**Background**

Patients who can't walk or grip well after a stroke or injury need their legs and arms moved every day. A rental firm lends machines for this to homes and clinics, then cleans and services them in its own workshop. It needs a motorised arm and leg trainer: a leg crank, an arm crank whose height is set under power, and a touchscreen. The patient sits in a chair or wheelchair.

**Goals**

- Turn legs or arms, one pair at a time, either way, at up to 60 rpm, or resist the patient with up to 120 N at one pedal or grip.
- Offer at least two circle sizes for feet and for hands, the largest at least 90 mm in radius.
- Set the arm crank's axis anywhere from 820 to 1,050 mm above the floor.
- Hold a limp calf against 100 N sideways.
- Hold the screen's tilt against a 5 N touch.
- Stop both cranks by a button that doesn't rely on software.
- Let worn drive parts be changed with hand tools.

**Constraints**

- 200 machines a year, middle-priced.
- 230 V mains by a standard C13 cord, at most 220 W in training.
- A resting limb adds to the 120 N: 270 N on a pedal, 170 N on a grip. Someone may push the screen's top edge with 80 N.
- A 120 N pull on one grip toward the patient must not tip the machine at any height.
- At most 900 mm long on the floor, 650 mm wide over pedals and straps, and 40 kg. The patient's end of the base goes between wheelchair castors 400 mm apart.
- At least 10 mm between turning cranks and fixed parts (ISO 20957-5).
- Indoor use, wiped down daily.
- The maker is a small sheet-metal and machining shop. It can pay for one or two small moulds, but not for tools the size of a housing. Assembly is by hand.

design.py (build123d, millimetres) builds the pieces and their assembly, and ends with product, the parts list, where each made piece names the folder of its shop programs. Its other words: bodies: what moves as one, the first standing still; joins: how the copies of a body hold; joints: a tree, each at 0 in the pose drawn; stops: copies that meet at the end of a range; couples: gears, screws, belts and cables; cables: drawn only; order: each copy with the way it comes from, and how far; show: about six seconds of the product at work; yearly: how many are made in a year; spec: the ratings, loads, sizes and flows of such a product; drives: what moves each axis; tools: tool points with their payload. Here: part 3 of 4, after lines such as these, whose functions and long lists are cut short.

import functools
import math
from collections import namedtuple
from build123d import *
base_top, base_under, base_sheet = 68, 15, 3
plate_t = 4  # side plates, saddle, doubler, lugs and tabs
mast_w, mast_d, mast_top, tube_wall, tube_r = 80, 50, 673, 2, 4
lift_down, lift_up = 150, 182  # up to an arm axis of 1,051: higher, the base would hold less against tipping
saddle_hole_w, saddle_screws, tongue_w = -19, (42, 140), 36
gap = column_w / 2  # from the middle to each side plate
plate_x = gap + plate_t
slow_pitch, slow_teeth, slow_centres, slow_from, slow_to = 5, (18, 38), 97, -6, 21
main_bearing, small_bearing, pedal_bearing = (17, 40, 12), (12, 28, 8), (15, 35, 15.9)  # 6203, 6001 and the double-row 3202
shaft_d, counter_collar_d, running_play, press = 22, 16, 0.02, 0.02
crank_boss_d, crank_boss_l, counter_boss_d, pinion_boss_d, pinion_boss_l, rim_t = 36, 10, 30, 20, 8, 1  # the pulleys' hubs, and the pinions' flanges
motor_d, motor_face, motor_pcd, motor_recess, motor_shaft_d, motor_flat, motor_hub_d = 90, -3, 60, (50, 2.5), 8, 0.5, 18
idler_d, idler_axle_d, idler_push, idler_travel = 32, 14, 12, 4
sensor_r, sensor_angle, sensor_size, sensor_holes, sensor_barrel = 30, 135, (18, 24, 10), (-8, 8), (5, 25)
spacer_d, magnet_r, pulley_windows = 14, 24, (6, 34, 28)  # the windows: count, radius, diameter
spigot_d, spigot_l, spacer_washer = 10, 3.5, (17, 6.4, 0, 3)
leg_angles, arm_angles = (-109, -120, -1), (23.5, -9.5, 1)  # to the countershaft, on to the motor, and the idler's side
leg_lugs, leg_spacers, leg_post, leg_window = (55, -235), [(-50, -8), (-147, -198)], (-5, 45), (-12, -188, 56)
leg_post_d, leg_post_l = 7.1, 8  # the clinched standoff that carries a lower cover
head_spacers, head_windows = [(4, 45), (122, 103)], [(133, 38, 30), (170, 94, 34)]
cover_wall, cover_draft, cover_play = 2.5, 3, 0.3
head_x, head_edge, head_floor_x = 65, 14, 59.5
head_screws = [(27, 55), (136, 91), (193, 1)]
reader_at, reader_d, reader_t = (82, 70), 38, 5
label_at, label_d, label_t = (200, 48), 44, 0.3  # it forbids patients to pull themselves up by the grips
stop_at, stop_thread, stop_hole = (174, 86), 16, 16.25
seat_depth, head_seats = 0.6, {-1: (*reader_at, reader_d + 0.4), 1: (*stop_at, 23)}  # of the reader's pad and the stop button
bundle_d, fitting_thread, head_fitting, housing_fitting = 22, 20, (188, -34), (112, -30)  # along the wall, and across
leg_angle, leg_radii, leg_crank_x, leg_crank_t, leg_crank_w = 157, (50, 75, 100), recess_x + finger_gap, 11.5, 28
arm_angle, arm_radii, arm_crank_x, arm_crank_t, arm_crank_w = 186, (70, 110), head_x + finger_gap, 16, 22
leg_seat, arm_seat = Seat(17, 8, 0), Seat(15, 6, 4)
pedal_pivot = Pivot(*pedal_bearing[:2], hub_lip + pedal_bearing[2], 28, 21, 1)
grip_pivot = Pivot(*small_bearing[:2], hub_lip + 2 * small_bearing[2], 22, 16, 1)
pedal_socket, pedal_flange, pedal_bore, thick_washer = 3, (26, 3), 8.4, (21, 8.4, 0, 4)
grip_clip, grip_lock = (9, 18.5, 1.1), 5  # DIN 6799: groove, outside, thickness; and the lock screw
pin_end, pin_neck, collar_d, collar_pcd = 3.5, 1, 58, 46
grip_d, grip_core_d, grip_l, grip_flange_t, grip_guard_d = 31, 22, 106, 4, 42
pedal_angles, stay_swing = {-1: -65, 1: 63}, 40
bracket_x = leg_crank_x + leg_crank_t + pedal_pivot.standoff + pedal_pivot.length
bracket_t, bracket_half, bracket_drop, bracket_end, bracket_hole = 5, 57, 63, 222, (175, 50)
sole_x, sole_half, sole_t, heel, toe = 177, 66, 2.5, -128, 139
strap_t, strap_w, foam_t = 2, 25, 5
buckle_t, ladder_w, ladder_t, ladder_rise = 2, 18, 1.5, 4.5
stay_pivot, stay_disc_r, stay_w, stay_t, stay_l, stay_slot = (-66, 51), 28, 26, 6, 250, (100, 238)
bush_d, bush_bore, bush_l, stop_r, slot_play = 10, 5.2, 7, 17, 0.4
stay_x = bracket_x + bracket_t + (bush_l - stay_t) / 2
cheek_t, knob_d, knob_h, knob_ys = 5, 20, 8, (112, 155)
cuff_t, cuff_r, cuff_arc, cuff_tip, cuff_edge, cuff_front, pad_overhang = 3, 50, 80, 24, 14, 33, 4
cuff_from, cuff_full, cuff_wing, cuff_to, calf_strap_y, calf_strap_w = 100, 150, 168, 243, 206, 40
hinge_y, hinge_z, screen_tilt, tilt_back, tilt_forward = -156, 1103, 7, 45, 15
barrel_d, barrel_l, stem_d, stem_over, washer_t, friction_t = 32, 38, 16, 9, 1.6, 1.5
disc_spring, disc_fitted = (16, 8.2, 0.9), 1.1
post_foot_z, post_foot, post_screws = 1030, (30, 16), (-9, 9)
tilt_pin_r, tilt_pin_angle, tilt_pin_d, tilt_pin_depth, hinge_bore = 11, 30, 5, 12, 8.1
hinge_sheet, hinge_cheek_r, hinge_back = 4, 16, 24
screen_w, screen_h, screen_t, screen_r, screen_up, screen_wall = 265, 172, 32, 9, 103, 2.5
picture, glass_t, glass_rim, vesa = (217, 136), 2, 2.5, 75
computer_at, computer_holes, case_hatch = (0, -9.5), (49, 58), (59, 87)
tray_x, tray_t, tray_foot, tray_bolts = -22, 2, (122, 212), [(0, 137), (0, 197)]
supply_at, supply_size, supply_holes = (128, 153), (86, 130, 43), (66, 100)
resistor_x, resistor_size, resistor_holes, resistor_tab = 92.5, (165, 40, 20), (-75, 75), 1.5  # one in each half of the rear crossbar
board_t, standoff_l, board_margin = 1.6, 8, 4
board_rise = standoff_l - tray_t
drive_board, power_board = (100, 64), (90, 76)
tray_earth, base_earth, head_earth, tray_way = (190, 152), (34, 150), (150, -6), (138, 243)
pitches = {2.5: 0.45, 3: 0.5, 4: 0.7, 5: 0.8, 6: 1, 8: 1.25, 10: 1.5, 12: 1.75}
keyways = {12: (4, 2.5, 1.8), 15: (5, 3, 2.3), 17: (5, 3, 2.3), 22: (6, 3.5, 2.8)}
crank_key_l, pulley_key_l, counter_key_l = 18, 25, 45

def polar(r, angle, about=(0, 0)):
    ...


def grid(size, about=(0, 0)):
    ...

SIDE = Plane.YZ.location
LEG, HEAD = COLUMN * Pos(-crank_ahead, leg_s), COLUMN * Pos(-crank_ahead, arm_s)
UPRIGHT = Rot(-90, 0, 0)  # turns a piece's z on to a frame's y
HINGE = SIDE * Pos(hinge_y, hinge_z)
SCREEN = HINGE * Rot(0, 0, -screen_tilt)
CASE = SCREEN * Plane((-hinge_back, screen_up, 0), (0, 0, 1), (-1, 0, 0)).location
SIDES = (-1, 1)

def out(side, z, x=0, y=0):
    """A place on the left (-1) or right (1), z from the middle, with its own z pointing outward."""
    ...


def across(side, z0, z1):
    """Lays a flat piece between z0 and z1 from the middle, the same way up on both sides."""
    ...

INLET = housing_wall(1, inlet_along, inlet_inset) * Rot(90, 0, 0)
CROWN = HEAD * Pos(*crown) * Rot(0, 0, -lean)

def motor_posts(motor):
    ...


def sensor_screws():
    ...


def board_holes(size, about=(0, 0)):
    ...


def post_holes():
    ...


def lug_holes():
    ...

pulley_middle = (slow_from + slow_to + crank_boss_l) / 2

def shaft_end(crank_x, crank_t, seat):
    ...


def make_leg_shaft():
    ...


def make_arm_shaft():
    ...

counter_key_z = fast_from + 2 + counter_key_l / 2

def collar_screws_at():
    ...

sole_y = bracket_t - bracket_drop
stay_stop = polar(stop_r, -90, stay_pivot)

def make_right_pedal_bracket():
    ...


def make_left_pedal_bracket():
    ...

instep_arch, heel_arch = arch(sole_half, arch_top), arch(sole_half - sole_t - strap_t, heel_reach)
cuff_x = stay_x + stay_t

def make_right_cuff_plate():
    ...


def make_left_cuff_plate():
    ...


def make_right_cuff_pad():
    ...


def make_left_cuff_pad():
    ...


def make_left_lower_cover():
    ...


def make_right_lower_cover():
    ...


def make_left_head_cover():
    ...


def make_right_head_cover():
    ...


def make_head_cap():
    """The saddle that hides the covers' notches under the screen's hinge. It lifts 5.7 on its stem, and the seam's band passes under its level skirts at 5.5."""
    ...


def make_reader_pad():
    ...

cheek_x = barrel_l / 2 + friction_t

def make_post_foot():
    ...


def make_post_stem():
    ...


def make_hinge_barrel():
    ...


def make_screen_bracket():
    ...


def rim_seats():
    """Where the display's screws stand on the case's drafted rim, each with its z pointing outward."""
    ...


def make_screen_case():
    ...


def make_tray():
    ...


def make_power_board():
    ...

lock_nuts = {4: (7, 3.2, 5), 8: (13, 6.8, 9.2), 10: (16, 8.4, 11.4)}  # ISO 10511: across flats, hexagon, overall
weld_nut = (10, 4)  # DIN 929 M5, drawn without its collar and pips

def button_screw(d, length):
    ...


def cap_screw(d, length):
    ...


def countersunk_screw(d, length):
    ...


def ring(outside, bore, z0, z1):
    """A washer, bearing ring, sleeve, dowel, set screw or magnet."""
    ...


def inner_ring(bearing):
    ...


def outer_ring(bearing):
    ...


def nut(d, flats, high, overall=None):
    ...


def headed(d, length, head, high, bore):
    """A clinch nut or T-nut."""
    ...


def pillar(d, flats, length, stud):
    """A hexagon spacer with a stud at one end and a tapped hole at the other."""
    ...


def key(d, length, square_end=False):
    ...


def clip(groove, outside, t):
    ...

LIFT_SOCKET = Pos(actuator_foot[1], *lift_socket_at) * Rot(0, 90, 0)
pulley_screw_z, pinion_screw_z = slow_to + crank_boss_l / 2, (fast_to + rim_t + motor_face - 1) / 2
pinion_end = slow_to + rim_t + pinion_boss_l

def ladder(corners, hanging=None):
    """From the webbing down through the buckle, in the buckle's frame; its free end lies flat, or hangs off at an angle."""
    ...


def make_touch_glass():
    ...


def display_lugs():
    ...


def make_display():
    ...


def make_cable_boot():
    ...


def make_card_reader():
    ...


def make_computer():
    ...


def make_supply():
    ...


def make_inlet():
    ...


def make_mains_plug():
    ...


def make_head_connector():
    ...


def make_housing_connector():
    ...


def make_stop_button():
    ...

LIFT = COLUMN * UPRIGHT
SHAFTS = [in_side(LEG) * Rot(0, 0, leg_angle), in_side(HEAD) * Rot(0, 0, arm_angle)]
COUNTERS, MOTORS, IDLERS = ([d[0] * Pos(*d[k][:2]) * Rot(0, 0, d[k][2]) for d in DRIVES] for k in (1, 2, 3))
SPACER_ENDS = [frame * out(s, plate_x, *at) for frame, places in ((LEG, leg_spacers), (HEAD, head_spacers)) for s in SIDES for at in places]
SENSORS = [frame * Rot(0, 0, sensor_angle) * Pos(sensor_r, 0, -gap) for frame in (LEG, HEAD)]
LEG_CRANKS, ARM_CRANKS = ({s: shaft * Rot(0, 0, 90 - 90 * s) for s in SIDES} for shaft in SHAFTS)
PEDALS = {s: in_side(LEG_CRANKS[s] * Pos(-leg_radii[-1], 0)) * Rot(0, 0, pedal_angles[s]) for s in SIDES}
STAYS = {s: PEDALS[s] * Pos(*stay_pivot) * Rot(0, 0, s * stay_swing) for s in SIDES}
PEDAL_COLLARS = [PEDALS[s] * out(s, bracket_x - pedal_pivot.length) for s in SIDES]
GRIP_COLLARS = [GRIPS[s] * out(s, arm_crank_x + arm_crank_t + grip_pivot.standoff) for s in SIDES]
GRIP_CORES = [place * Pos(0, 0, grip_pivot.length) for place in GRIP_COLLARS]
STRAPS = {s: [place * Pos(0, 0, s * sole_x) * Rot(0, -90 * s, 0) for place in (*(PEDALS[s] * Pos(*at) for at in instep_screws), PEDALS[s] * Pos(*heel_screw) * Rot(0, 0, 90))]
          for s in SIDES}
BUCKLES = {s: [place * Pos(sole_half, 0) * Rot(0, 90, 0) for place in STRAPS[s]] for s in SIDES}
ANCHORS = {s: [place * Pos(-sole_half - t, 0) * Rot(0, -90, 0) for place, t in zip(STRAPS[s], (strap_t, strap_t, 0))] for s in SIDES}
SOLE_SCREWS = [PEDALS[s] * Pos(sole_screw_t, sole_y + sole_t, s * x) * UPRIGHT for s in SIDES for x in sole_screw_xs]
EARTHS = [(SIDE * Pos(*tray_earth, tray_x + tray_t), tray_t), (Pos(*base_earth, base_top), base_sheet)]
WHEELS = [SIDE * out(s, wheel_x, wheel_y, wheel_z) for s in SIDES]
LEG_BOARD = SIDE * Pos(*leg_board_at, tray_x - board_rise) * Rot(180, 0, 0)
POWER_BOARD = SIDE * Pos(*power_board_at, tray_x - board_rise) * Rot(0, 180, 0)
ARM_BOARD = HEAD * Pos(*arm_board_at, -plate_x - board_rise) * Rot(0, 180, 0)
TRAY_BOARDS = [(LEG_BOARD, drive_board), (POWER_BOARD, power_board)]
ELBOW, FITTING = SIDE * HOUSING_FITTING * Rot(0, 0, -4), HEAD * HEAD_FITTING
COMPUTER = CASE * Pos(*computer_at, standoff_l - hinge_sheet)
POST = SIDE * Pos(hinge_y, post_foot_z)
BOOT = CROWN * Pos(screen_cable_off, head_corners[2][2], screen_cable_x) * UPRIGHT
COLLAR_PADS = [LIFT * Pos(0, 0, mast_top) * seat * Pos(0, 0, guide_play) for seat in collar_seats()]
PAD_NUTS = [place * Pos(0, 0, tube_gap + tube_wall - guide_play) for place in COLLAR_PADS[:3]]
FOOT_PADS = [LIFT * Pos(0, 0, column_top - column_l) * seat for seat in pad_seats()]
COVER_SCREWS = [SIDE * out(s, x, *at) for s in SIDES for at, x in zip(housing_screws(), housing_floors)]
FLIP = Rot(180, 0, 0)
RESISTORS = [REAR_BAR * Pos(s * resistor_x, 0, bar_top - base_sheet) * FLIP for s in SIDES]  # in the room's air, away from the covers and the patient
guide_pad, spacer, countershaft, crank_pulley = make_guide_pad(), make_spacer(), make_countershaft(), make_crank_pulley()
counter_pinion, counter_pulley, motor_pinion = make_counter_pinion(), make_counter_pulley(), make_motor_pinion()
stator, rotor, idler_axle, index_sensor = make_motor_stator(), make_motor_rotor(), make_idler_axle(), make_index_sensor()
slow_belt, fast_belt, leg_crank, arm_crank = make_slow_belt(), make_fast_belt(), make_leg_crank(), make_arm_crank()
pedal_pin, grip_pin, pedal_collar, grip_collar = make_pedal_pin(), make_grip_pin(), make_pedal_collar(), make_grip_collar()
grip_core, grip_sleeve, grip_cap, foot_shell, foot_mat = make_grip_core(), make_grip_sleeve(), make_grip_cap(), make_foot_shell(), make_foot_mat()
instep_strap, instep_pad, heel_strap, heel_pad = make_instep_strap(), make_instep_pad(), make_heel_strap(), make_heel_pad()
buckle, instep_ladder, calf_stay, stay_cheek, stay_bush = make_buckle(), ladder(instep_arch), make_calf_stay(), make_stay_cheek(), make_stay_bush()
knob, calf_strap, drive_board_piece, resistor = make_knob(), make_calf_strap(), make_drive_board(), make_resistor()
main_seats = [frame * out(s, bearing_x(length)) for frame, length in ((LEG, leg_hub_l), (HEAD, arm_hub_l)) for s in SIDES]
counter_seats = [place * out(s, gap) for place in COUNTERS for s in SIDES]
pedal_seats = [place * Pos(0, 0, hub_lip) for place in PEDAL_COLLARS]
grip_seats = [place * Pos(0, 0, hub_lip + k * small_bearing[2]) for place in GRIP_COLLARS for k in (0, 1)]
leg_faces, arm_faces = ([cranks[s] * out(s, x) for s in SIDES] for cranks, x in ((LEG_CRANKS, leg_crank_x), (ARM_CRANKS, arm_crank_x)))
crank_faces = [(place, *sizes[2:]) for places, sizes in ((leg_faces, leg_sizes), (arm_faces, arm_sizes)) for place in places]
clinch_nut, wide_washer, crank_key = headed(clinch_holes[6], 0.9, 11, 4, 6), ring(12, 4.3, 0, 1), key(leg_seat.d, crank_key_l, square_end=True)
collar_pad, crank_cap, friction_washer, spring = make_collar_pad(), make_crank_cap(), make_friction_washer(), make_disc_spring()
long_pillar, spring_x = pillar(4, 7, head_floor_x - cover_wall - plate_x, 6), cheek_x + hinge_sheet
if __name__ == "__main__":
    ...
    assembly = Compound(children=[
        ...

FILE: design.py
        *[place * inner_ring(main_bearing) for place in main_seats],  # Crank bearing inner
        *[place * outer_ring(main_bearing) for place in main_seats],  # Crank bearing outer
        *[place * inner_ring(small_bearing) for place in counter_seats],  # Counter bearing inner
        *[place * outer_ring(small_bearing) for place in counter_seats],  # Counter bearing outer
        *[frame * Pos(*at) * spacer for frame, places in ((LEG, leg_spacers), (HEAD, head_spacers)) for at in places],  # Spacer
        *[place * ring(*spacer_washer) for place in SPACER_ENDS],  # Spacer washer
        *[place * Pos(0, 0, spacer_washer[3]) * button_screw(6, 12) for place in SPACER_ENDS],  # Spacer screw
        *[frame * out(s, plate_x, *at) * button_screw(6, 12) for frame, places in ((LEG, lug_holes()), (HEAD, post_holes())) for s in SIDES for at in places],  # Plate screw
        *[HEAD * out(s, plate_x, x, saddle_hole_w) * button_screw(6, 12) for s in SIDES for x in saddle_screws],  # Saddle screw
        SHAFTS[0] * make_leg_shaft(),  # Leg shaft-1
        SHAFTS[1] * make_arm_shaft(),  # Arm shaft-1
        *[place * crank_pulley for place in SHAFTS],  # Crank pulley
        *[place * Pos(0, 0, pulley_middle) * key(shaft_d, pulley_key_l) for place in SHAFTS],  # Pulley key
        *[place * Pos(0, (shaft_d - running_play) / 2 + 8, pulley_screw_z) * UPRIGHT * ring(5, 0, -8, 0) for place in SHAFTS],  # Pulley screw
        *[place * Pos(-magnet_r, 0, slow_from - 3) * ring(6, 0, 0, 3) for place in SHAFTS],  # Index magnet
        *[place * index_sensor for place in SENSORS],  # Index sensor
        *[frame * out(-1, plate_x, *at) * button_screw(3, 10) for frame in (LEG, HEAD) for at in sensor_screws()],  # Sensor screw
        *[place * countershaft for place in COUNTERS],  # Countershaft
        *[place * Pos(0, 0, counter_key_z) * key(small_bearing[0], counter_key_l) for place in COUNTERS],  # Counter key
        *[place * counter_pinion for place in COUNTERS],  # Counter pinion
        *[place * counter_pulley for place in COUNTERS],  # Counter pulley
        *[place * ring(counter_collar_d, small_bearing[0] + 0.1, pinion_end, gap) for place in COUNTERS],  # Counter ring
        *[place * stator for place in MOTORS],  # Motor stator
        *[place * rotor for place in MOTORS],  # Motor rotor
        *[place * motor_pinion for place in MOTORS],  # Motor pinion
        *[place * Pos(motor_shaft_d / 2 - motor_flat + 6, 0, pinion_screw_z) * Rot(0, 90, 0) * ring(4, 0, -6, 0) for place in MOTORS],  # Pinion screw
        *[place * Pos(*at, plate_x) * ring(10, 5.3, 0, 1) for place in MOTORS for at in motor_posts((0, 0, 0))],  # Motor washer
        *[place * Pos(*at, plate_x + 1) * button_screw(5, 12) for place in MOTORS for at in motor_posts((0, 0, 0))],  # Motor screw
        *[place * idler_axle for place in IDLERS],  # Idler axle
        *[place * ring(idler_d, 10.1, slow_from, slow_to) for place in IDLERS],  # Idler roller
        *[place * out(1, plate_x) * ring(12, 6.4, 0, washer_t) for place in IDLERS],  # Idler washer
        *[place * out(1, plate_x + washer_t) * button_screw(6, 12) for place in IDLERS],  # Idler screw
        *[frame * Rot(0, 0, a[0]) * out(a[2], a[2] * (slow_from + slow_to) / 2) * slow_belt for frame, a in ((LEG, leg_angles), (HEAD, arm_angles))],  # Slow belt
        *[place * fast_belt for place in MOTORS],  # Fast belt
        *[place * leg_crank for place in leg_faces],  # Leg crank
        *[place * arm_crank for place in arm_faces],  # Arm crank
        *[place * Pos((seat.d - leg_seat.d) / 2, 0, shaft_end(0, t, seat) - crank_key_l / 2) * crank_key for place, t, seat in crank_faces],  # Crank key
        *[place * Pos(seat.d / 2 + keyways[seat.d][0] - keyways[seat.d][1] + 12, 0, t / 2) * Rot(0, 90, 0) * cap_screw(6, 12) for place, t, seat in crank_faces],  # Crank screw
        *[place * Pos(0, 0, leg_crank_t) * ring(*thick_washer) for place in leg_faces],  # Crank washer
        *[place * Pos(0, 0, leg_crank_t + thick_washer[3]) * button_screw(leg_seat.screw, 20) for place in leg_faces],  # Leg end screw
        *[place * Pos(0, 0, arm_crank_t) * crank_cap for place in arm_faces],  # Crank cap
        *[place * Pos(0, 0, arm_crank_t - 0.03) * countersunk_screw(arm_seat.screw, 16) for place in arm_faces],  # Arm end screw
        *[place * Pos(0, 0, -pedal_pivot.standoff) * pedal_pin for place in PEDAL_COLLARS],  # Pedal pin
        *[place * pedal_collar for place in PEDAL_COLLARS],  # Pedal collar
        *[place * inner_ring(pedal_bearing) for place in pedal_seats],  # Pedal bearing inner
        *[place * outer_ring(pedal_bearing) for place in pedal_seats],  # Pedal bearing outer
        *[place * Pos(0, 0, pedal_pivot.length) * ring(*thick_washer) for place in PEDAL_COLLARS],  # Pedal washer
        *[place * Pos(0, 0, pedal_pivot.length + thick_washer[3]) * cap_screw(8, 35) for place in PEDAL_COLLARS],  # Pedal bolt
        *[place * Pos(0, 0, -grip_pivot.standoff) * grip_pin for place in GRIP_COLLARS],  # Grip pin
        *[place * Pos(-arm_radii[-1], pin_neck - grip_pivot.d / 2 - 8, arm_crank_t / 2) * Rot(90, 0, 0) * cap_screw(grip_lock, 8) for place in arm_faces],  # Grip lock screw
        *[place * grip_collar for place in GRIP_COLLARS],  # Grip collar
        *[place * inner_ring(small_bearing) for place in grip_seats],  # Grip bearing inner
        *[place * outer_ring(small_bearing) for place in grip_seats],  # Grip bearing outer
        *[place * Pos(0, 0, grip_pivot.length + 0.1) * clip(*grip_clip) for place in GRIP_COLLARS],  # Grip clip
        *[place * grip_core for place in GRIP_CORES],  # Grip core
        *[place * Pos(*at, grip_flange_t) * countersunk_screw(4, 12) for place in GRIP_CORES for at in collar_screws_at()],  # Grip screw
        *[place * Pos(0, 0, grip_flange_t) * Rot(0, 0, 15 * s) * grip_sleeve for s, place in zip(SIDES, GRIP_CORES)],  # Grip sleeve
        *[place * Pos(0, 0, grip_flange_t + grip_l) * grip_cap for place in GRIP_CORES],  # Grip cap
        PEDALS[-1] * make_left_pedal_bracket(),  # Left pedal bracket-1
        PEDALS[1] * make_right_pedal_bracket(),  # Right pedal bracket-1
        *[place * Pos(*at, pedal_pivot.length + bracket_t) * button_screw(4, 12) for place in PEDAL_COLLARS for at in collar_screws_at()],  # Bracket screw
        *[PEDALS[s] * Pos(0, 0, s * sole_x) * foot_shell for s in SIDES],  # Foot shell
        *[place * wide_washer for place in SOLE_SCREWS],  # Sole washer
        *[place * Pos(0, 0, 1) * button_screw(4, 8) for place in SOLE_SCREWS],  # Sole screw
        *[PEDALS[s] * Pos(0, sole_y + sole_t, s * sole_x) * UPRIGHT * foot_mat for s in SIDES],  # Foot mat
        *[place * instep_strap for s in SIDES for place in STRAPS[s][:2]],  # Instep strap
        *[place * instep_pad for s in SIDES for place in STRAPS[s][:2]],  # Instep pad
        *[STRAPS[s][2] * heel_strap for s in SIDES],  # Heel strap
        *[STRAPS[s][2] * heel_pad for s in SIDES],  # Heel pad
        *[place * buckle for s in SIDES for place in BUCKLES[s]],  # Buckle
        *[place * instep_ladder for place in (BUCKLES[-1][0], *BUCKLES[1][:2])],  # Instep ladder
        BUCKLES[-1][1] * ladder(instep_arch, -55),  # Toe ladder-1
        BUCKLES[-1][2] * ladder(heel_arch),  # Left heel ladder-1
        BUCKLES[1][2] * ladder(heel_arch, 15),  # Right heel ladder-1
        *[place * Pos(0, 0, -sole_t - t) * FLIP * headed(5.5, 3.5, 11, 1, 4) for s in SIDES for places, t in ((ANCHORS, strap_t), (BUCKLES, 0)) for place in places[s]],  # Strap nut
        *[place * wide_washer for s in SIDES for place in ANCHORS[s]],  # Strap washer
        *[place * Pos(0, 0, 1) * button_screw(4, 6) for s in SIDES for place in ANCHORS[s]],  # Strap screw
        *[place * Pos(0, 0, buckle_t) * button_screw(4, 5) for s in SIDES for place in BUCKLES[s]],  # Buckle screw
        *[STAYS[s] * across(s, stay_x, cuff_x) * calf_stay for s in SIDES],  # Calf stay
        *[PEDALS[s] * out(s, bracket_x + bracket_t, *at) * stay_bush for s in SIDES for at in (stay_pivot, stay_stop)],  # Stay bush
        *[PEDALS[s] * Pos(*stay_pivot) * across(s, bracket_x + bracket_t + bush_l, bracket_x + bracket_t + bush_l + cheek_t) * stay_cheek for s in SIDES],  # Stay cheek
        *[PEDALS[s] * out(-s, -bracket_x, *at) * button_screw(5, 16) for s in SIDES for at in (stay_pivot, stay_stop)],  # Stay screw
        STAYS[-1] * make_left_cuff_plate(),  # Left cuff plate-1
        STAYS[1] * make_right_cuff_plate(),  # Right cuff plate-1
        STAYS[-1] * make_left_cuff_pad(),  # Left cuff pad-1
        STAYS[1] * make_right_cuff_pad(),  # Right cuff pad-1
        *[STAYS[s] * out(-s, -cuff_x - cuff_t, 0, y) * ring(5, 0, 0, 18) for s in SIDES for y in knob_ys],  # Cuff stud
        *[STAYS[s] * out(-s, -stay_x, 0, y) * ring(10, 5.3, 0, 1) for s in SIDES for y in knob_ys],  # Knob washer
        *[STAYS[s] * out(-s, 1 - stay_x, 0, y) * knob for s in SIDES for y in knob_ys],  # Knob
        *[STAYS[s] * Pos(0, calf_strap_y) * Rot(90 * s, 0, 0) * calf_strap for s in SIDES],  # Calf strap
        SIDE * make_tray(),  # Tray-1
        *[Pos(x, y, base_top + tray_t) * clinch_nut for x, y in tray_bolts],  # Tray nut
        *[Pos(x, y, base_top - base_sheet) * FLIP * button_screw(6, 10) for x, y in tray_bolts],  # Tray bolt
        *[place * Pos(*at, -standoff_l) * ring(4.2, 3, 0, standoff_l) for place, size in TRAY_BOARDS for at in board_holes(size)],  # Standoff
        *[ARM_BOARD * Pos(*at, -board_rise) * pillar(3, 5.5, board_rise, 6) for at in board_holes(drive_board)],  # Board pillar
        *[place * drive_board_piece for place in (LEG_BOARD, ARM_BOARD)],  # Drive board
        POWER_BOARD * make_power_board(),  # Power board-1
        *[place * Pos(*at, board_t) * button_screw(3, 6) for place, size in (*TRAY_BOARDS, (ARM_BOARD, drive_board)) for at in board_holes(size)],  # Board screw
        SIDE * Pos(*supply_at, tray_x + tray_t) * make_supply(),  # Power supply-1
        *[SIDE * out(-1, -tray_x, *at) * button_screw(3, 6) for at in grid(supply_holes, supply_at)],  # Supply screw
        *[place * resistor for place in RESISTORS],  # Brake resistor
        *[place * Pos(x, 0, -base_sheet) * ring(4, 0, 0, 12) for place in RESISTORS for x in resistor_holes],  # Resistor stud
        *[place * Pos(x, 0, resistor_tab) * nut(4, *lock_nuts[4]) for place in RESISTORS for x in resistor_holes],  # Resistor nut
        SIDE * INLET * make_inlet(),  # Mains inlet-1
        SIDE * INLET * make_mains_plug(),  # Mains plug-1
        *[place * Pos(0, 0, -t) * ring(4, 0, 0, 10) for place, t in EARTHS],  # Earth stud
        *[place * ring(8, 4.3, 0, 0.8) for place in (EARTHS[0][0], HEAD * out(-1, plate_x, *head_earth), EARTHS[1][0])],  # Earth tag
        *[place * Pos(0, 0, 0.8) * nut(4, *lock_nuts[4]) for place, _ in EARTHS],  # Earth nut
        HEAD * out(-1, plate_x + 0.8, *head_earth) * button_screw(4, 5),  # Earth screw-1
        SIDE * make_left_lower_cover(),  # Left lower cover-1
        SIDE * make_right_lower_cover(),  # Right lower cover-1
        HEAD * make_left_head_cover(),  # Left head cover-1
        HEAD * make_right_head_cover(),  # Right head cover-1
        *[LEG * out(s, gap, *leg_post) * ring(leg_post_d, 4, 0, leg_post_l) for s in SIDES],  # Short pillar
        *[HEAD * out(s, plate_x, *at) * long_pillar for s in SIDES for at in head_screws],  # Long pillar
        HEAD * out(-1, plate_x, *reader_at) * long_pillar,  # Long pillar-7
        *[place * wide_washer for place in COVER_SCREWS],  # Cover washer
        *[place * Pos(0, 0, 1) * button_screw(4, 8) for place in COVER_SCREWS],  # Cover screw
        *[HEAD * out(s, head_floor_x, *at) * button_screw(4, 8) for s in SIDES for at in head_screws],  # Cover screw
        ELBOW * make_housing_connector(),  # Housing connector-1
        FITTING * make_head_connector(),  # Head connector-1
        *[place * Pos(0, 0, -wall) * FLIP * nut(fitting_thread, 24, 5) for place, wall in ((ELBOW, cover_wall), (FITTING, plate_t))],  # Connector nut
        HEAD * out(-1, head_x - seat_depth, *reader_at) * make_reader_pad(),  # Reader pad-1
        *[HEAD * out(s, head_x, *label_at) * ring(label_d, 0, 0, label_t) for s in SIDES],  # Pull label
        HEAD * out(-1, head_floor_x - cover_wall, *reader_at) * make_card_reader(),  # Card reader-1
        HEAD * out(-1, head_floor_x - cover_wall + reader_t / 2, *reader_at) * button_screw(4, 8),  # Reader screw-1
        HEAD * out(1, head_x - seat_depth, *stop_at) * make_stop_button(),  # Stop button-1
        HEAD * out(-1, cover_wall - head_x, *stop_at) * nut(stop_thread, 19, 4),  # Stop button nut-1
        CROWN * make_head_cap(),  # Head cap-1
        BOOT * make_cable_boot(),  # Cable boot-1
        POST * make_post_foot(),  # Post foot-1
        POST * Pos(0, post_foot[1] / 2) * UPRIGHT * make_post_stem(),  # Post stem-1
        HINGE * make_hinge_barrel(),  # Hinge barrel-1
        HINGE * Pos(*polar(tilt_pin_r, tilt_pin_angle), barrel_l / 2 - tilt_pin_depth) * ring(tilt_pin_d, 0, 0, 16),  # Tilt pin-1
        *[HINGE * across(s, barrel_l / 2, cheek_x) * friction_washer for s in SIDES],  # Friction washer
        HINGE * out(-1, spring_x) * button_screw(8, 65),  # Hinge bolt-1
        *[HINGE * out(s, s * (spring_x + (1 - s) * disc_fitted)) * spring for s in (1, -1)],  # Disc spring
        HINGE * out(1, spring_x + 2 * disc_fitted) * nut(8, *lock_nuts[8]),  # Hinge nut-1
        SCREEN * make_screen_bracket(),  # Screen bracket-1
        CASE * make_screen_case(),  # Screen case-1
        *[CASE * Pos(*at) * FLIP * ring(5, 4, -8, 0) for at in grid((vesa, vesa))],  # Case insert
        *[CASE * Pos(*at, -hinge_sheet) * FLIP * button_screw(4, 10) for at in grid((vesa, vesa))],  # Case screw
        COMPUTER * make_computer(),  # Computer-1
        *[COMPUTER * Pos(*at, -standoff_l) * ring(4.2, 3, 0, standoff_l) for at in grid(computer_holes)],  # Computer standoff
        *[COMPUTER * Pos(*at, board_t) * button_screw(3, 6) for at in grid(computer_holes)],  # Computer screw
        CASE * Pos(0, 0, screen_t - glass_t) * make_touch_glass(),  # Touch glass-1
        CASE * Pos(0, 0, screen_t - glass_t) * make_display(),  # Display-1
        *[CASE * seat * button_screw(2.5, 6) for seat in rim_seats()],  # Display screw
    ])


# ================================================================ the product
TEAL, WHITE, BLACK = "#1f7893 paint", "#e6e9ea paint", "#1b1b1d paint"
STEEL, ALUMINIUM = "mild steel S235", "aluminium 6061-T6"
LEFT, RIGHT, UP, DOWN, FRONT, REAR = [-1, 0, 0], [1, 0, 0], [0, 0, 1], [0, 0, -1], [0, -1, 0], [0, 1, 0]


def made(material, finish, *names):
    return {name: {"folder": name.lower().replace(" ", "_"), "material": material, "finish": finish} for name in names}


def bought(what, *names, **more):
    return {name: {"bought": what, **more} for name in names}


def thread(male, d, z0, z1, x=0, y=0, pitch=None):
    return {"male": male, "d": d, "pitch": pitch or pitches[d], "from": [x, y, z0], "to": [x, y, z1]}


def side_thread(d, start, end):
    return {"male": False, "d": d, "pitch": pitches[d], "from": list(start), "to": list(end)}


def pillar_of(d, length, stud, grams):
    return {"bought": f"hexagon spacer M{d} x {length:g}, male and female", "material": "steel", "finish": "zinc steel", "grams": grams,
            "threads": [thread(True, d, 0, -stud), thread(False, d, length, length - min(length - 1, 10))]}


def of(k, *names, each=1):
    """The copies of these pieces in the k-th drive (leg, arm) or on the k-th side (left, right), with so many of each there."""
    return [f"{name}-{(k - 1) * each + i + 1}" for name in names for i in range(each)]


def every(name, count):
    return of(1, name, each=count)


def point(frame, x=0, y=0, z=0):
    return [round(v, 2) for v in (frame * Pos(x, y, z)).position]


def way(frame, x, y, z):
    return [round(v, 5) for v in (frame * Pos(x, y, z)).position - frame.position]


def put(copies, way_in, travel):
    return {"put": copies if isinstance(copies, list) else [copies], "from": way_in, "travel": travel}


def first(*copies):
    return {"put": list(copies)}


def group(name, *steps):
    return {"group": name, "steps": list(steps)}


def rings(kind, k):
    return of(k, f"{kind} bearing inner", f"{kind} bearing outer")


MOTOR = "flat brushless motor 24 V 170 W, 1.1 N m at 8 A, 1500 rpm, with Hall sensors, encoder and thermistor"
ACTUATOR = "tubular linear actuator 24 V 800 N 15 mm/s, 332 stroke, 689 between its pins when in, self-locking, with push-only nut, anti-trap switch, limit switches and position potentiometer"
SCREEN_UNIT = "10.1 inch capacitive touch display 1280 x 800, 5 V 4 W"

pieces = {
    **made(STEEL, TEAL, "Spine", "Front crossbar", "Rear crossbar", "Foot plate", "Nose plate", "Doubler", "Wheel lug", "Cover tab", "Leg plate", "Head plate",
           "Leg hub", "Arm hub", "Counter hub", "Left pedal bracket", "Right pedal bracket", "Stay cheek", "Post foot", "Post stem", "Hinge barrel"),
    **made("structural steel S355", TEAL, "Screen bracket"),
    **made("aluminium 7075-T6", TEAL, "Calf stay"),  # it yields sideways at 55 N m, which is 290 N on a cuff at the slot's end
    **made(ALUMINIUM, TEAL, "Left cuff plate", "Right cuff plate"),  # it yields at its upper stud, 42 x 3 beside the hole, at 15 N m, which is 295 N on the strap
    **made(STEEL, WHITE, "Mast", "Mast flange", "Drive lug", "Column", "Head saddle"),
    **made(STEEL, "zinc steel", "Tray"),
    **made(STEEL, "blackened steel", "Spacer"),
    **made("steel C45", "blackened steel", "Leg crank", "Leg shaft", "Arm shaft", "Countershaft", "Grip pin", "Pedal pin", "Crank cap"),
    **made("steel C45", BLACK, "Arm crank"),
    **made(ALUMINIUM, "aluminium", "Pedal collar", "Grip collar", "Grip core"),
    **made(ALUMINIUM, BLACK, "Grip cap"),
    **made(STEEL, BLACK, "Foot shell"),
    **made("phosphor bronze", "bronze", "Stay bush"),
    **made("acetal (POM)", "white plastic", "Guide pad", "Collar pad"),
    **made("phenolic laminate", "#6f777b plastic", "Friction washer"),
    **made("ABS V0", "#e6e9ea plastic", "Left lower cover", "Right lower cover"),  # they house the mains
    **made("ABS", "#e6e9ea plastic", "Left head cover", "Right head cover", "Screen case"),
    **made("ABS", "black plastic", "Reader pad"),
    **made("PA12", WHITE, "Head cap"),
    **made("PA12", "white plastic", "Guide collar"),
    **made("rubber EPDM", "black rubber", "Foot mat"),
    **made("fabric", "black fabric", "Instep strap", "Heel strap", "Calf strap"),
    **made("foam", "black foam", "Instep pad", "Heel pad", "Left cuff pad", "Right cuff pad"),
    **made("FR4", "green plastic", "Drive board", "Power board"),
    **bought("levelling foot 34 x 15, M8", "Foot", material="rubber", finish="black rubber", grams=25, threads=[thread(True, 8, 0, 10)]),
    **bought("transport wheel 75 x 24 with its axle sleeve", "Wheel", material="PP", finish="#55575a plastic", grams=70),
    **bought("transport wheel 75 x 24 with its axle sleeve", "Wheel sleeve", material="steel", finish="zinc steel", grams=12),
    **bought(ACTUATOR, "Actuator case", material="aluminium", finish="aluminium", grams=1300,
             threads=[{**side_thread(8, point(LIFT_SOCKET), point(LIFT_SOCKET, z=-7)), "pitch": 1}]),
    **bought("angled circular plug M8, 5 poles, 3 A", "Actuator plug", material="PA6", finish="black plastic", grams=5, threads=[thread(True, 8, 0, -6, pitch=1)]),
    **bought(ACTUATOR, "Actuator rod", material="steel", finish="chrome", grams=600),
    **bought(MOTOR, "Motor stator", material="steel", finish="black paint", grams=720,
             threads=[thread(False, 5, gap, gap - 9, *at) for at in motor_posts((0, 0, 0))]),
    **bought(MOTOR, "Motor rotor", material="steel", finish="steel", grams=400),
    **bought("belt idler roller 32 x 27 on ball bearings, with its axle", "Idler axle", material="steel", finish="zinc steel", grams=32,
             threads=[thread(False, 6, gap, gap - 12)]),
    **bought("belt idler roller 32 x 27 on ball bearings, with its axle", "Idler roller", material="aluminium", finish="aluminium", grams=65),
    **bought("toothed belt 340-5MGT-25, 700 N", "Slow belt", material="rubber", finish="black rubber", grams=35),
    **bought("toothed belt 450-3MGT-15, 300 N", "Fast belt", material="rubber", finish="black rubber", grams=19),
    **bought(f"timing pulley 38-5MGT-25, bore {shaft_d} H7 with keyway and set screw hole", "Crank pulley", material="aluminium", finish="aluminium", grams=173,
             threads=[side_thread(5, (0, crank_boss_d / 2, pulley_screw_z), (0, shaft_d / 2, pulley_screw_z))]),
    **bought("flanged timing pulley 18-5MGT-25, bore 12 H7 with keyway", "Counter pinion", material="steel", finish="steel", grams=110),
    **bought("timing pulley 120-3MGT-15, bore 12 H7 with keyway", "Counter pulley", material="aluminium", finish="aluminium", grams=290),
    **bought("flanged timing pulley 18-3MGT-15, bore 8 H7 with set screw hole", "Motor pinion", material="steel", finish="steel", grams=32,
             threads=[side_thread(4, (motor_hub_d / 2, 0, pinion_screw_z), (motor_shaft_d / 2, 0, pinion_screw_z))]),
    **bought("spacer ring 12 x 16 x 5", "Counter ring", material="steel", finish="steel", grams=3),
    **bought("shim ring DIN 988 11 x 17 x 0.5", "Pad shim", material="steel", finish="steel", grams=0.5),
    **bought("hexagon weld nut DIN 929 M5", "Weld nut", material="steel", finish=WHITE, grams=2, threads=[thread(False, 5, 0, weld_nut[1])]),
    **bought("shim disc 18 x 0.5", "Shim disc", material="spring steel", finish="steel", grams=1),
    **bought("Hall index sensor 5 V, flange with 5 mm barrel", "Index sensor", material="PA6", finish="black plastic", grams=12,
             threads=[thread(False, 3, 0, 8, 0, y) for y in sensor_holes]),
    **bought("MAGNET 6x3", "Index magnet"),
    **bought("BEARING 6203", "Crank bearing inner", "Crank bearing outer"),
    **bought("BEARING 6001", "Counter bearing inner", "Counter bearing outer", "Grip bearing inner", "Grip bearing outer"),
    **bought("double-row angular contact ball bearing 3202-2RS", "Pedal bearing inner", material="steel", finish="steel", grams=24),
    **bought("double-row angular contact ball bearing 3202-2RS", "Pedal bearing outer", material="steel", finish="steel", grams=42),
    **bought(f"parallel key DIN 6885 A 6 x 6 x {pulley_key_l}", "Pulley key", material="steel", finish="steel", grams=7),
    **bought(f"parallel key DIN 6885 A 4 x 4 x {counter_key_l}", "Counter key", material="steel", finish="steel", grams=5),
    **bought(f"parallel key DIN 6885 AB 5 x 5 x {crank_key_l}", "Crank key", material="steel", finish="steel", grams=3),
    **bought("rubber handlebar grip for 22 mm bar", "Grip sleeve", material="rubber", finish="black rubber", grams=55),
    **bought("ratchet buckle, a clip for an 18 mm ladder strap", "Buckle", material="PA6", finish="#2a2a2c plastic", grams=22),
    **bought("toothed ladder strap 18 mm", "Instep ladder", "Toe ladder", "Left heel ladder", "Right heel ladder", material="PA6", finish="black plastic", grams=3, flexible=True),
    **bought("knurled thumb nut M5, 20 x 8", "Knob", material="aluminium", finish="aluminium", grams=4.5, threads=[thread(False, 5, 0, knob_h)]),
    **bought("enclosed medical power supply 230 V to 24 V 400 W", "Power supply", material="aluminium", finish="aluminium", grams=600,
             threads=[thread(False, 3, 0, 6, *at) for at in grid(supply_holes)]),
    **bought("flat aluminium-housed brake resistor 10 ohm 100 W, 165 x 40 x 20, with thermal switch 80 C, normally closed", "Brake resistor", material="aluminium", finish="aluminium", grams=210),
    **bought("snap-in IEC C14 inlet 250 V 4 A with filter, two fuses and two-pole rocker switch", "Mains inlet", material="PA6", finish="black plastic", grams=75),
    **bought("IEC C13 plug of a 3 m earthed mains cord", "Mains plug", material="PVC", finish="black plastic", grams=35),
    **bought("cable grommet 6 x 10 for 2 mm wall", "Grommet", material="rubber", finish="black rubber", grams=0.4),
    **bought("cable grommet 6 x 10 for 3 mm wall", "Base grommet", material="rubber", finish="black rubber", grams=0.5),
    **bought("ring terminal M4 of an earth wire", "Earth tag", material="brass", finish="brass", grams=0.25),
    **bought("angled circular connector M20, 12 poles, 10 A", "Housing connector", material="PA6", finish="black plastic", grams=28, threads=[thread(True, 20, 0, -10, pitch=1.5)]),
    **bought("circular connector M20, 12 poles, 10 A", "Head connector", material="PA6", finish="black plastic", grams=12, threads=[thread(True, 20, 0, -10, pitch=1.5)]),
    **bought("locknut M20 x 1.5", "Connector nut", material="PA6", finish="black plastic", grams=2, threads=[thread(False, 20, 0, 5, pitch=1.5)]),
    **bought("RFID card reader 13.56 MHz, 5 V, screw-on", "Card reader", material="ABS", finish="black plastic", grams=8),
    **bought("split cable bush 6 x 11", "Cable boot", material="rubber", finish="#3a3a3c rubber", grams=0.7),
    **bought("round self-adhesive label 44, printed: don't pull yourself up by the grips", "Pull label", material="PVC", finish="#f2c230 plastic", grams=0.6),
    **bought("latching emergency stop button 16 mm, 24 V 3 A, normally closed", "Stop button", material="PA6", finish="red plastic", grams=18,
             threads=[thread(True, 16, 0, -10, pitch=1)]),
    **bought("panel nut M16 x 1", "Stop button nut", material="PA6", finish="black plastic", grams=1, threads=[thread(False, 16, 0, 4, pitch=1)]),
    **bought("single-board computer 24 V 8 W with Wi-Fi and RS-485", "Computer", material="FR4", finish="green plastic", grams=55),
    **bought(SCREEN_UNIT, "Touch glass", material="glass", finish="#101114 plastic", grams=70),
    **bought(SCREEN_UNIT, "Display", material="glass", finish="#b4c6cc plastic", grams=330,
             threads=[side_thread(2.5, point(lug), point(lug, z=-6)) for lug in display_lugs()]),
    "Board pillar": pillar_of(3, board_rise, 6, 1),
    **bought(f"STANDOFF M4x{leg_post_l}", "Short pillar"), "Long pillar": pillar_of(4, head_floor_x - cover_wall - plate_x, 6, 6),
    # All screws of the drives, cranks, pedals and grips are set with medium thread locker. So are the guide screws, which are pegs in the mast's 2 mm wall and carry no pull.
    **bought("ISO7380 M3x6", "Board screw", "Supply screw", "Computer screw"), **bought("ISO7380 M3x10", "Sensor screw"), **bought("ISO7380 M2.5x6", "Display screw", finish="zinc steel"),
    **bought("ISO7380 M4x4", "Guide screw"), **bought("ISO7380 M4x5", "Earth screw", "Buckle screw", finish="zinc steel"),
    **bought("ISO7380 M4x6", "Strap screw", finish="zinc steel"), **bought("ISO7380 M4x8", "Cover screw", "Sole screw", "Reader screw", finish="zinc steel"),
    **bought("ISO7380 M4x10", "Case screw"), **bought("ISO7380 M4x12", "Bracket screw"), **bought("ISO10642 M4x12", "Grip screw"),
    **bought("ISO7380 M5x12", "Motor screw", finish="zinc steel"), **bought("ISO7380 M5x16", "Stay screw", finish="zinc steel"),
    **bought("ISO7380 M6x10", "Tray bolt"), **bought("ISO7380 M6x12", "Spacer screw", "Plate screw", "Saddle screw", "Idler screw"),
    **bought("ISO7380 M8x45", "Wheel bolt", finish="zinc steel"), **bought("ISO7380 M8x65", "Hinge bolt", finish="zinc steel"),
    **bought("ISO4762 M5x8", "Grip lock screw", finish="zinc steel"), **bought("ISO4762 M8x35", "Pedal bolt"),
    **bought("ISO7380 M8x20", "Leg end screw"), **bought("ISO10642 M6x16", "Arm end screw"),
    **bought("thick washer DIN 7349 M8", "Crank washer", "Pedal washer", material="steel", finish="blackened steel", grams=9),
    **bought("ISO4762 M6x12", "Crank screw", finish="zinc steel"), **bought("ISO4762 M8x16", "Mast bolt"), **bought("ISO4762 M10x100", "Actuator bolt"),
    **bought("ISO7040 M10", "Actuator nut"), **bought("ISO7040 M8", "Wheel nut", "Hinge nut"), **bought("ISO10511 M4", "Earth nut", "Resistor nut"),
    **bought("ISO4026 M5x8", "Pulley screw"), **bought("ISO4026 M5x10", "Pad screw"), **bought("ISO4035 M5", "Pad nut"), **bought("ISO4026 M4x6", "Pinion screw"),
    **bought("ISO7089 M10", "Actuator washer"), **bought("ISO7089 M8", "Wheel washer"), **bought("ISO7089 M6", "Idler washer"),
    **bought("ISO7089 M5", "Knob washer", "Motor washer"),
    **bought("disc spring DIN 2093 A 16", "Disc spring", material="spring steel", finish="blackened steel", grams=1),
    **bought("wide washer ISO 7093 M4", "Strap washer", "Sole washer", "Cover washer", material="steel", finish="zinc steel", grams=0.8),
    **bought("thick washer DIN 7349 M6", "Spacer washer", material="steel", finish="zinc steel", grams=4.5),
    **bought("ISO2338 10x70", "Actuator pin"), **bought("DIN6799 9", "Grip clip"),
    **bought("hardened dowel pin ISO 8734 5 x 16", "Tilt pin", material="bearing steel 100Cr6", finish="steel", grams=3),
    **bought("flat T-nut M4 x 3.5", "Strap nut", material="stainless steel", finish="stainless steel", grams=1, threads=[thread(False, 4, 1, -3.5)]),
    **bought("CLINCH M6", "Tray nut", "Saddle nut"), **bought("STANDOFF M3x8", "Standoff", "Computer standoff"),
    **bought("STUD M4x10", "Earth stud"), **bought("STUD M4x12", "Resistor stud", finish=TEAL), **bought("STUD M5x18", "Cuff stud"), **bought("INSERT M4x8", "Case insert"),
}

bodies = {"frame": ["Spine-1"], "head": [
    "Column-1", "Head saddle-1", "Actuator rod-1", "Actuator pin-1", *of(1, "Guide pad", "Pad shim", each=6), *every("Head plate", 2), *every("Arm hub", 2),
    *of(2, "Counter hub", "Crank bearing outer", "Counter bearing outer", "Sensor screw", "Spacer", each=2),
    *of(2, "Plate screw", "Spacer washer", "Spacer screw", each=4), *of(1, "Saddle screw", "Saddle nut", each=4), *of(2, "Motor washer", "Motor screw", each=3),
    *of(2, "Index sensor", "Motor stator", "Idler axle", "Idler washer", "Idler screw", "Slow belt", "Fast belt", "Drive board", "Earth tag", "Connector nut"),
    *every("Board pillar", 4), *of(3, "Board screw", each=4), *every("Long pillar", 7), *of(2, "Cover screw", each=6), *every("Friction washer", 2), *every("Pull label", 2),
    *of(1, "Left head cover", "Right head cover", "Head connector", "Reader pad", "Card reader", "Reader screw", "Stop button", "Stop button nut", "Head cap", "Cable boot",
        "Post foot", "Post stem", "Hinge barrel", "Tilt pin", "Earth screw")],
    "screen": [*of(1, "Screen bracket", "Screen case", "Computer", "Touch glass", "Display", "Hinge bolt", "Hinge nut"), *every("Disc spring", 2),
               *of(1, "Case insert", "Case screw", "Computer standoff", "Computer screw", "Display screw", each=4)]}
joints = [
    {"name": "lift", "type": "slide", "on": "frame", "moves": "head", "at": point(LIFT, z=mast_top), "axis": way(LIFT, 0, 0, 1), "range": [-lift_down, lift_up]},
    {"name": "screen tilt", "type": "hinge", "on": "head", "moves": "screen", "at": point(HINGE), "axis": LEFT, "range": [-tilt_forward, tilt_back],
     "holds_by": ["Friction washer-2", "Screen bracket-1"]}]
# The actuator's limit switches stop it just short of its piston's ends
stops = [*({"joint": "lift", "at": at, "between": ["Actuator rod-1", "Actuator case-1"]} for at in (-lift_down, lift_up)),
         *({"joint": "screen tilt", "at": at, "between": ["Screen bracket-1", "Tilt pin-1"]} for at in (-tilt_forward, tilt_back))]
couples = []
joins = [
    *([part, "Spine-1", "weld"] for part in ["Front crossbar-1", "Rear crossbar-1", "Nose plate-1", "Doubler-1", *every("Cover tab", 4)]),  # all welds are MAG fillets
    *([part, "Front crossbar-1", "weld"] for part in of(1, "Foot plate", each=2)),
    *([part, "Rear crossbar-1", "weld"] for part in of(2, "Foot plate", each=2) + every("Wheel lug", 2)),
    *([part, "Mast-1", "weld"] for part in ["Mast flange-1", *every("Drive lug", 2), *every("Weld nut", 3)]),
    ["Head saddle-1", "Column-1", "weld"], ["Post stem-1", "Post foot-1", "weld"],
    *([pad, "Column-1", "press"] for pad in every("Guide pad", 6)),  # then captive between the two tubes
    # self-clinching parts, which are squeezed into their sheet
    *([part, "Tray-1", "press"] for part in [*every("Standoff", 8), *every("Tray nut", 2), "Earth stud-1"]),
    ["Earth stud-2", "Spine-1", "press"], *([stud, "Rear crossbar-1", "press"] for stud in every("Resistor stud", 4)),
    *([part, "Head saddle-1", "press"] for part in every("Saddle nut", 4)),
    *([part, "Screen bracket-1", "press"] for part in every("Computer standoff", 4)),
    *([*of(k, "Short pillar", "Leg plate"), "press"] for k in (1, 2)),
    *([insert, "Screen case-1", "press"] for insert in every("Case insert", 4)),  # knurled and melted in
    ["Mains plug-1", "Mains inlet-1", "press"],  # held by its sprung contacts
    ["Tilt pin-1", "Hinge barrel-1", "press"], ["Mains inlet-1", "Tray-1", "snap"], ["Touch glass-1", "Screen case-1", "glue"],
    ["Head cap-1", "Left head cover-1", "rests"], ["Head cap-1", "Right head cover-1", "rests"],  # captive on the stem; it lifts off with the barrel
    ["Reader pad-1", "Left head cover-1", "glue"], ["Cable boot-1", "Head cap-1", "press"],
    ["Pull label-1", "Left head cover-1", "glue"], ["Pull label-2", "Right head cover-1", "glue"],
    *([lining, "Hinge barrel-1", "glue"] for lining in every("Friction washer", 2))]  # bonded, as brake linings are

fixings = {1: ("Crank washer", "Pedal washer", "Pedal bolt"), 2: ("Crank cap", "Grip lock screw", "Grip clip")}
for k, (limb, carrier, plate, name, rider) in enumerate((("leg", "frame", "Leg plate", "Leg", "Pedal"), ("arm", "head", "Head plate", "Arm", "Grip")), 1):
    bodies[f"{limb} crank"] = [
        f"{name} shaft-1", *of(1, f"{name} crank", f"{name} end screw", f"{rider} pin", *fixings[k], each=2), *every(f"{rider} bearing inner", 2 * k),
        *of(k, "Crank pulley", "Pulley key", "Pulley screw", "Index magnet"), *of(k, "Crank bearing inner", "Crank key", "Crank screw", each=2)]
    bodies[f"{limb} countershaft"] = [*of(k, "Countershaft", "Counter key", "Counter pinion", "Counter pulley", "Counter ring"), *of(k, "Counter bearing inner", each=2)]
    bodies[f"{limb} rotor"], bodies[f"{limb} idler"] = of(k, "Motor rotor", "Motor pinion", "Pinion screw"), of(k, "Idler roller")
    for part, places in (("crank", SHAFTS), ("countershaft", COUNTERS), ("rotor", MOTORS), ("idler", IDLERS)):
        joints.append({"name": f"{limb} {part}", "type": "hinge", "on": carrier, "moves": f"{limb} {part}", "at": point(places[k - 1]), "axis": RIGHT})
    couples += [{"follows": f"{limb} countershaft", "drive": f"{limb} crank", "between": of(k, "Counter pinion", "Crank pulley"), "belt": f"Slow belt-{k}"},
                {"follows": f"{limb} rotor", "drive": f"{limb} countershaft", "between": of(k, "Motor pinion", "Counter pulley"), "belt": f"Fast belt-{k}"},
                {"follows": f"{limb} idler", "drive": f"{limb} crank", "between": of(k, "Idler roller", "Crank pulley"), "belt": f"Slow belt-{k}", "crossed": True}]
    joins.append([*of(k, "Index magnet", "Crank pulley"), "glue"])
    for side in (1, 2):
        n = 2 * k - 2 + side
        joins += [[f"{name} hub-{side}", f"{plate}-{side}", "weld"], [f"Counter hub-{n}", f"{plate}-{side}", "weld"],
                  [f"Crank bearing inner-{n}", f"{name} shaft-1", "press"], [f"Counter bearing inner-{n}", f"Countershaft-{k}", "press"],
                  *([outer, f"{rider} collar-{side}", "press"] for outer in of(side, f"{rider} bearing outer", each=k)),
                  *([inner, f"{rider} pin-{side}", "press"] for inner in of(side, f"{rider} bearing inner", each=k))]

ladders = {1: ["Instep ladder-1", "Toe ladder-1", "Left heel ladder-1"], 2: ["Instep ladder-2", "Instep ladder-3", "Right heel ladder-1"]}
webbing, padding = ({k: [*of(k, f"Instep {part}", each=2), f"Heel {part}-{k}"] for k in (1, 2)} for part in ("strap", "pad"))
for k, (s, hand) in enumerate(((-1, "left"), (1, "right")), 1):
    bracket, cuff_plate, cuff_pad = (f"{hand.title()} {part}-1" for part in ("pedal bracket", "cuff plate", "cuff pad"))
    bodies[f"{hand} pedal"] = [
        bracket, *ladders[k], *webbing[k], *padding[k], *of(k, "Pedal collar", "Pedal bearing outer", "Foot shell", "Foot mat", "Stay cheek"), *of(k, "Bracket screw", each=4),
        *of(k, "Sole screw", "Sole washer", "Stay bush", "Stay screw", each=2), *of(k, "Buckle", "Buckle screw", "Strap washer", "Strap screw", each=3), *of(k, "Strap nut", each=6)]
    bodies[f"{hand} stay"] = [cuff_plate, cuff_pad, *of(k, "Calf stay", "Calf strap"), *of(k, "Cuff stud", "Knob", "Knob washer", each=2)]
    bodies[f"{hand} grip"] = [*of(k, "Grip core", "Grip sleeve", "Grip cap", "Grip collar"), *of(k, "Grip screw", each=4), *of(k, "Grip bearing outer", each=2)]
    bodies[f"{hand} wheel"] = of(k, "Wheel")
    swing = sorted((0, -2 * s * stay_swing))
    # The patient's leg holds pedal and stay. A pedal can be turned right round by hand only near the top, where its cuff clears the base
    joints += [
        {"name": f"{hand} pedal", "type": "hinge", "on": "leg crank", "moves": f"{hand} pedal", "at": point(PEDALS[s], z=s * bracket_x), "axis": RIGHT, "holds_by": "hand",
         "after": {"leg crank": 90 * -s - leg_angle}},
        {"name": f"{hand} stay", "type": "hinge", "on": f"{hand} pedal", "moves": f"{hand} stay", "at": point(STAYS[s], z=s * stay_x), "axis": RIGHT, "range": swing, "holds_by": "hand"},
        {"name": f"{hand} grip", "type": "hinge", "on": "arm crank", "moves": f"{hand} grip", "at": point(GRIP_COLLARS[k - 1]), "axis": RIGHT},
        {"name": f"{hand} wheel", "type": "hinge", "on": "frame", "moves": f"{hand} wheel", "at": point(WHEELS[k - 1]), "axis": RIGHT}]
    stops += [{"joint": f"{hand} stay", "at": at, "between": [f"Calf stay-{k}", f"Stay bush-{2 * k}"]} for at in swing]
    joins += [[*of(k, "Grip sleeve", "Grip core"), "glue"], [*of(k, "Grip cap", "Grip core"), "glue"], [*of(k, "Foot mat", "Foot shell"), "glue"],
              [cuff_pad, cuff_plate, "glue"], [f"Calf strap-{k}", cuff_plate, "tie"], *([stud, cuff_plate, "press"] for stud in of(k, "Cuff stud", each=2)),
              *([part, strap, "sew"] for parts in (padding, ladders) for part, strap in zip(parts[k], webbing[k])),
              *([*pair, "clamp"] for pair in zip(of(k, "Buckle", each=3), ladders[k]))]  # the buckle's pawl catches the teeth


def drive_steps(k, limb, plate):
    """A drive is built on its right-hand plate and closed by the left-hand one. Its endless belts are looped over the pulleys"""
    def side_plate_steps(side, outward):
        standoff = [put(f"Short pillar-{side}", [-v for v in outward], 10)] if limb == "Leg" else []
        return [first(f"{plate}-{side}"), put([f"{limb} hub-{side}", f"Counter hub-{2 * k - 2 + side}"], outward, 10), *standoff]

    def bearing_steps(kind, travel):
        return [put(rings(kind, 2 * k - 1), LEFT, travel), put(rings(kind, 2 * k), RIGHT, travel)]

    def spacer_steps(n, outward):
        return [put(of(n, "Spacer washer", each=2), outward, 5), put(of(n, "Spacer screw", each=2), outward, 15)]

    shaft, motor = SHAFTS[k - 1], MOTORS[k - 1]
    return group(
        f"{limb} drive", *side_plate_steps(2, RIGHT),
        put(of(k, "Idler axle", "Idler roller"), LEFT, 10), put(of(k, "Idler washer"), RIGHT, 5), put(of(k, "Idler screw"), RIGHT, 15),
        group(f"{limb} crankshaft", first(f"{limb} shaft-1"), put(of(k, "Pulley key"), way(shaft, 1, 0, 0), 10), put(of(k, "Crank pulley"), RIGHT, 100),
              put(of(k, "Pulley screw"), way(shaft, 0, 1, 0), 15), put(of(k, "Index magnet"), LEFT, 8), *bearing_steps("Crank", 40)),
        put(f"@{limb} crankshaft", LEFT, 70),
        group(f"{limb} countershaft", first(*of(k, "Countershaft")), put(of(k, "Counter key"), way(COUNTERS[k - 1], 1, 0, 0), 8),
              put(of(k, "Counter pulley"), RIGHT, 75), put(of(k, "Counter pinion"), RIGHT, 55), put(of(k, "Counter ring"), RIGHT, 15), *bearing_steps("Counter", 15)),
        put(f"@{limb} countershaft", LEFT, 90),
        {"put": of(k, "Slow belt"), "in_place": "wound"},
        group(f"{limb} motor", first(*of(k, "Motor stator", "Motor rotor")), put(of(k, "Motor pinion"), LEFT, 30), put(of(k, "Pinion screw"), way(motor, 1, 0, 0), 10)),
        put(f"@{limb} motor", LEFT, 80), put(of(k, "Motor washer", each=3), RIGHT, 5), put(of(k, "Motor screw", each=3), RIGHT, 15),
        {"put": of(k, "Fast belt"), "in_place": "wound"},
        put(of(k, "Spacer", each=2), LEFT, 80), *spacer_steps(2 * k, RIGHT),
        group(f"{limb} closing plate", *side_plate_steps(1, LEFT), put(of(k, "Index sensor"), RIGHT, 10), put(of(k, "Sensor screw", each=2), LEFT, 12)),
        put(f"@{limb} closing plate", LEFT, 70), *spacer_steps(2 * k - 1, LEFT))


def pivot_steps(rider, k, count, outward):
    """A collar with its bearings goes on to its pin."""
    bearings = [put(rings(rider, n + 1), outward, 20) for n in range((k - 1) * count, k * count)]
    return [first(f"{rider} pin-{k}"), group(f"{rider} collar {k}", first(f"{rider} collar-{k}"), *bearings), put(f"@{rider} collar {k}", outward, 30)]


def limb_steps(k, s, hand):
    """The cranks of one side, with the grip and the pedal."""
    outward, inward, pedal, stay, steps = [s, 0, 0], [-s, 0, 0], PEDALS[s], STAYS[s], []
    for n, limb, washer, frame in ((k, "Leg", "Crank washer", LEG_CRANKS[s]), (k + 2, "Arm", "Crank cap", ARM_CRANKS[s])):
        steps += [put(f"Crank key-{n}", outward, 20), put(of(k, f"{limb} crank"), outward, 30), put(of(k, washer), outward, 8),
                  put(of(k, f"{limb} end screw"), outward, 22), put(f"Crank screw-{n}", way(frame, 1, 0, 0), 15)]
    return [
        *steps,
        group(f"{hand} grip", *pivot_steps("Grip", k, 2, outward), put(of(k, "Grip clip"), way(GRIP_COLLARS[k - 1], -1, 0, 0), 40), put(of(k, "Grip core"), outward, 10),
              put(of(k, "Grip screw", each=4), outward, 15), put(of(k, "Grip sleeve"), outward, 115), put(of(k, "Grip cap"), outward, 15)),
        put(f"@{hand} grip", outward, 25), put(of(k, "Grip lock screw"), way(ARM_CRANKS[s], 0, -s, 0), 12),
        group(f"{hand} pedal pin", *pivot_steps("Pedal", k, 1, outward)),
        put(f"@{hand} pedal pin", outward, 20), put(of(k, "Pedal washer"), outward, 8), put(of(k, "Pedal bolt"), outward, 45),
        group(f"{hand} bracket", first(f"{hand} pedal bracket-1"), put(of(k, "Stay bush", each=2), outward, 10),
              group(f"{hand} stay", first(f"{hand} cuff plate-1"), put(of(k, "Cuff stud", each=2), outward, 18), put(f"{hand} cuff pad-1", way(stay, 1, 0, s), 40),
                    put(of(k, "Calf stay"), inward, 15), put(of(k, "Knob washer", each=2), inward, 10), put(of(k, "Knob", each=2), inward, 12), {"put": of(k, "Calf strap"), "in_place": "threaded"}),
              put(f"@{hand} stay", outward, 15), put(of(k, "Stay cheek"), outward, 10), put(of(k, "Stay screw", each=2), inward, 15)),
        put(f"@{hand} bracket", outward, 15), put(of(k, "Bracket screw", each=4), outward, 15),
        group(f"{hand} shell", first(f"Foot shell-{k}"), put(of(k, "Foot mat"), way(pedal, 0, 1, 0), 100),
              *(step for strap, pad, frame in zip(webbing[k], padding[k], STRAPS[s]) for step in (
                  group(f"padded {strap}", first(strap), put(pad, way(frame, 0, -1, 0), 60)), put(f"@padded {strap}", way(frame, 0, 1, 0), 70))),
              put(of(2 * k - 1, "Strap nut", each=3), outward, 8), put(of(2 * k, "Strap nut", each=3), inward, 8),
              put(of(k, "Strap washer", each=3), inward, 5), put(of(k, "Strap screw", each=3), inward, 10),
              put(of(k, "Buckle", each=3), outward, 10), put(of(k, "Buckle screw", each=3), outward, 12),
              *({"put": [strap], "in_place": "threaded"} for strap in ladders[k])),  # sewn to its webbing beforehand
        put(f"@{hand} shell", outward, 150), put(of(k, "Sole washer", each=2), way(pedal, 0, 1, 0), 5), put(of(k, "Sole screw", each=2), way(pedal, 0, 1, 0), 10)]


ALONG, AHEAD = way(LIFT, 0, 0, 1), way(LIFT, -1, 0, 0)
order = [
    first("Spine-1"), put("Earth stud-2", DOWN, 15), put(["Front crossbar-1", "Doubler-1"], DOWN, 60),
    group("rear crossbar", first("Rear crossbar-1"), put(every("Resistor stud", 4), UP, 15)),
    put("@rear crossbar", DOWN, 60), put([*every("Foot plate", 4), "Nose plate-1"], DOWN, 15),
    put(every("Wheel lug", 2), REAR, 10), put(every("Cover tab", 4), UP, 10), put(every("Foot", 5), DOWN, 15),
    put("Base grommet-1", UP, 8), put("Base grommet-2", REAR, 8), put(every("Brake resistor", 2), DOWN, 45), put(every("Resistor nut", 4), DOWN, 45),
    put("Earth tag-3", UP, 10), put("Earth nut-2", UP, 10),
    *(step for k, s in enumerate(SIDES, 1) for step in (
        put(of(k, "Wheel", "Wheel sleeve"), [s, 0, 0], 60), put(of(k, "Wheel washer"), [s, 0, 0], 10), put(of(k, "Wheel bolt"), [s, 0, 0], 50), put(of(k, "Wheel nut"), [-s, 0, 0], 20))),
    group("mast", first("Mast flange-1"), put("Mast-1", UP, 20), put(every("Drive lug", 2), AHEAD, 10),
          *(put(f"Weld nut-{k}", way(place, 0, 0, 1), 5) for k, place in enumerate(PAD_NUTS, 1))),
    put("@mast", UP, 40), put(every("Mast bolt", 4), DOWN, 60),
    group("column", first("Column-1"), put("Head saddle-1", ALONG, 10), put(of(1, "Saddle nut", each=2), RIGHT, 5), put(of(2, "Saddle nut", each=2), LEFT, 5),
          put("Guide collar-1", way(LIFT, 0, 0, -1), 480),
          *(put(copy, way(place, 0, 0, 1), 8) for k, place in enumerate(FOOT_PADS, 1) for copy in of(k, "Pad shim", "Guide pad")),
          *(put(copy, way(place, 0, 0, 1), 8) for k, place in enumerate(COLLAR_PADS, 1) for copy in [*of(k, "Collar pad", "Shim disc"), *of(k + 3, "Shim disc") * (k > 3)]),
          put(["Actuator case-1", "Actuator rod-1"], way(LIFT, 0, 0, -1), 700), put("Actuator pin-1", LEFT, 75)),
    put("@column", ALONG, 670), put(every("Guide screw", 2), way(LIFT, 1, 0, 0), 10),
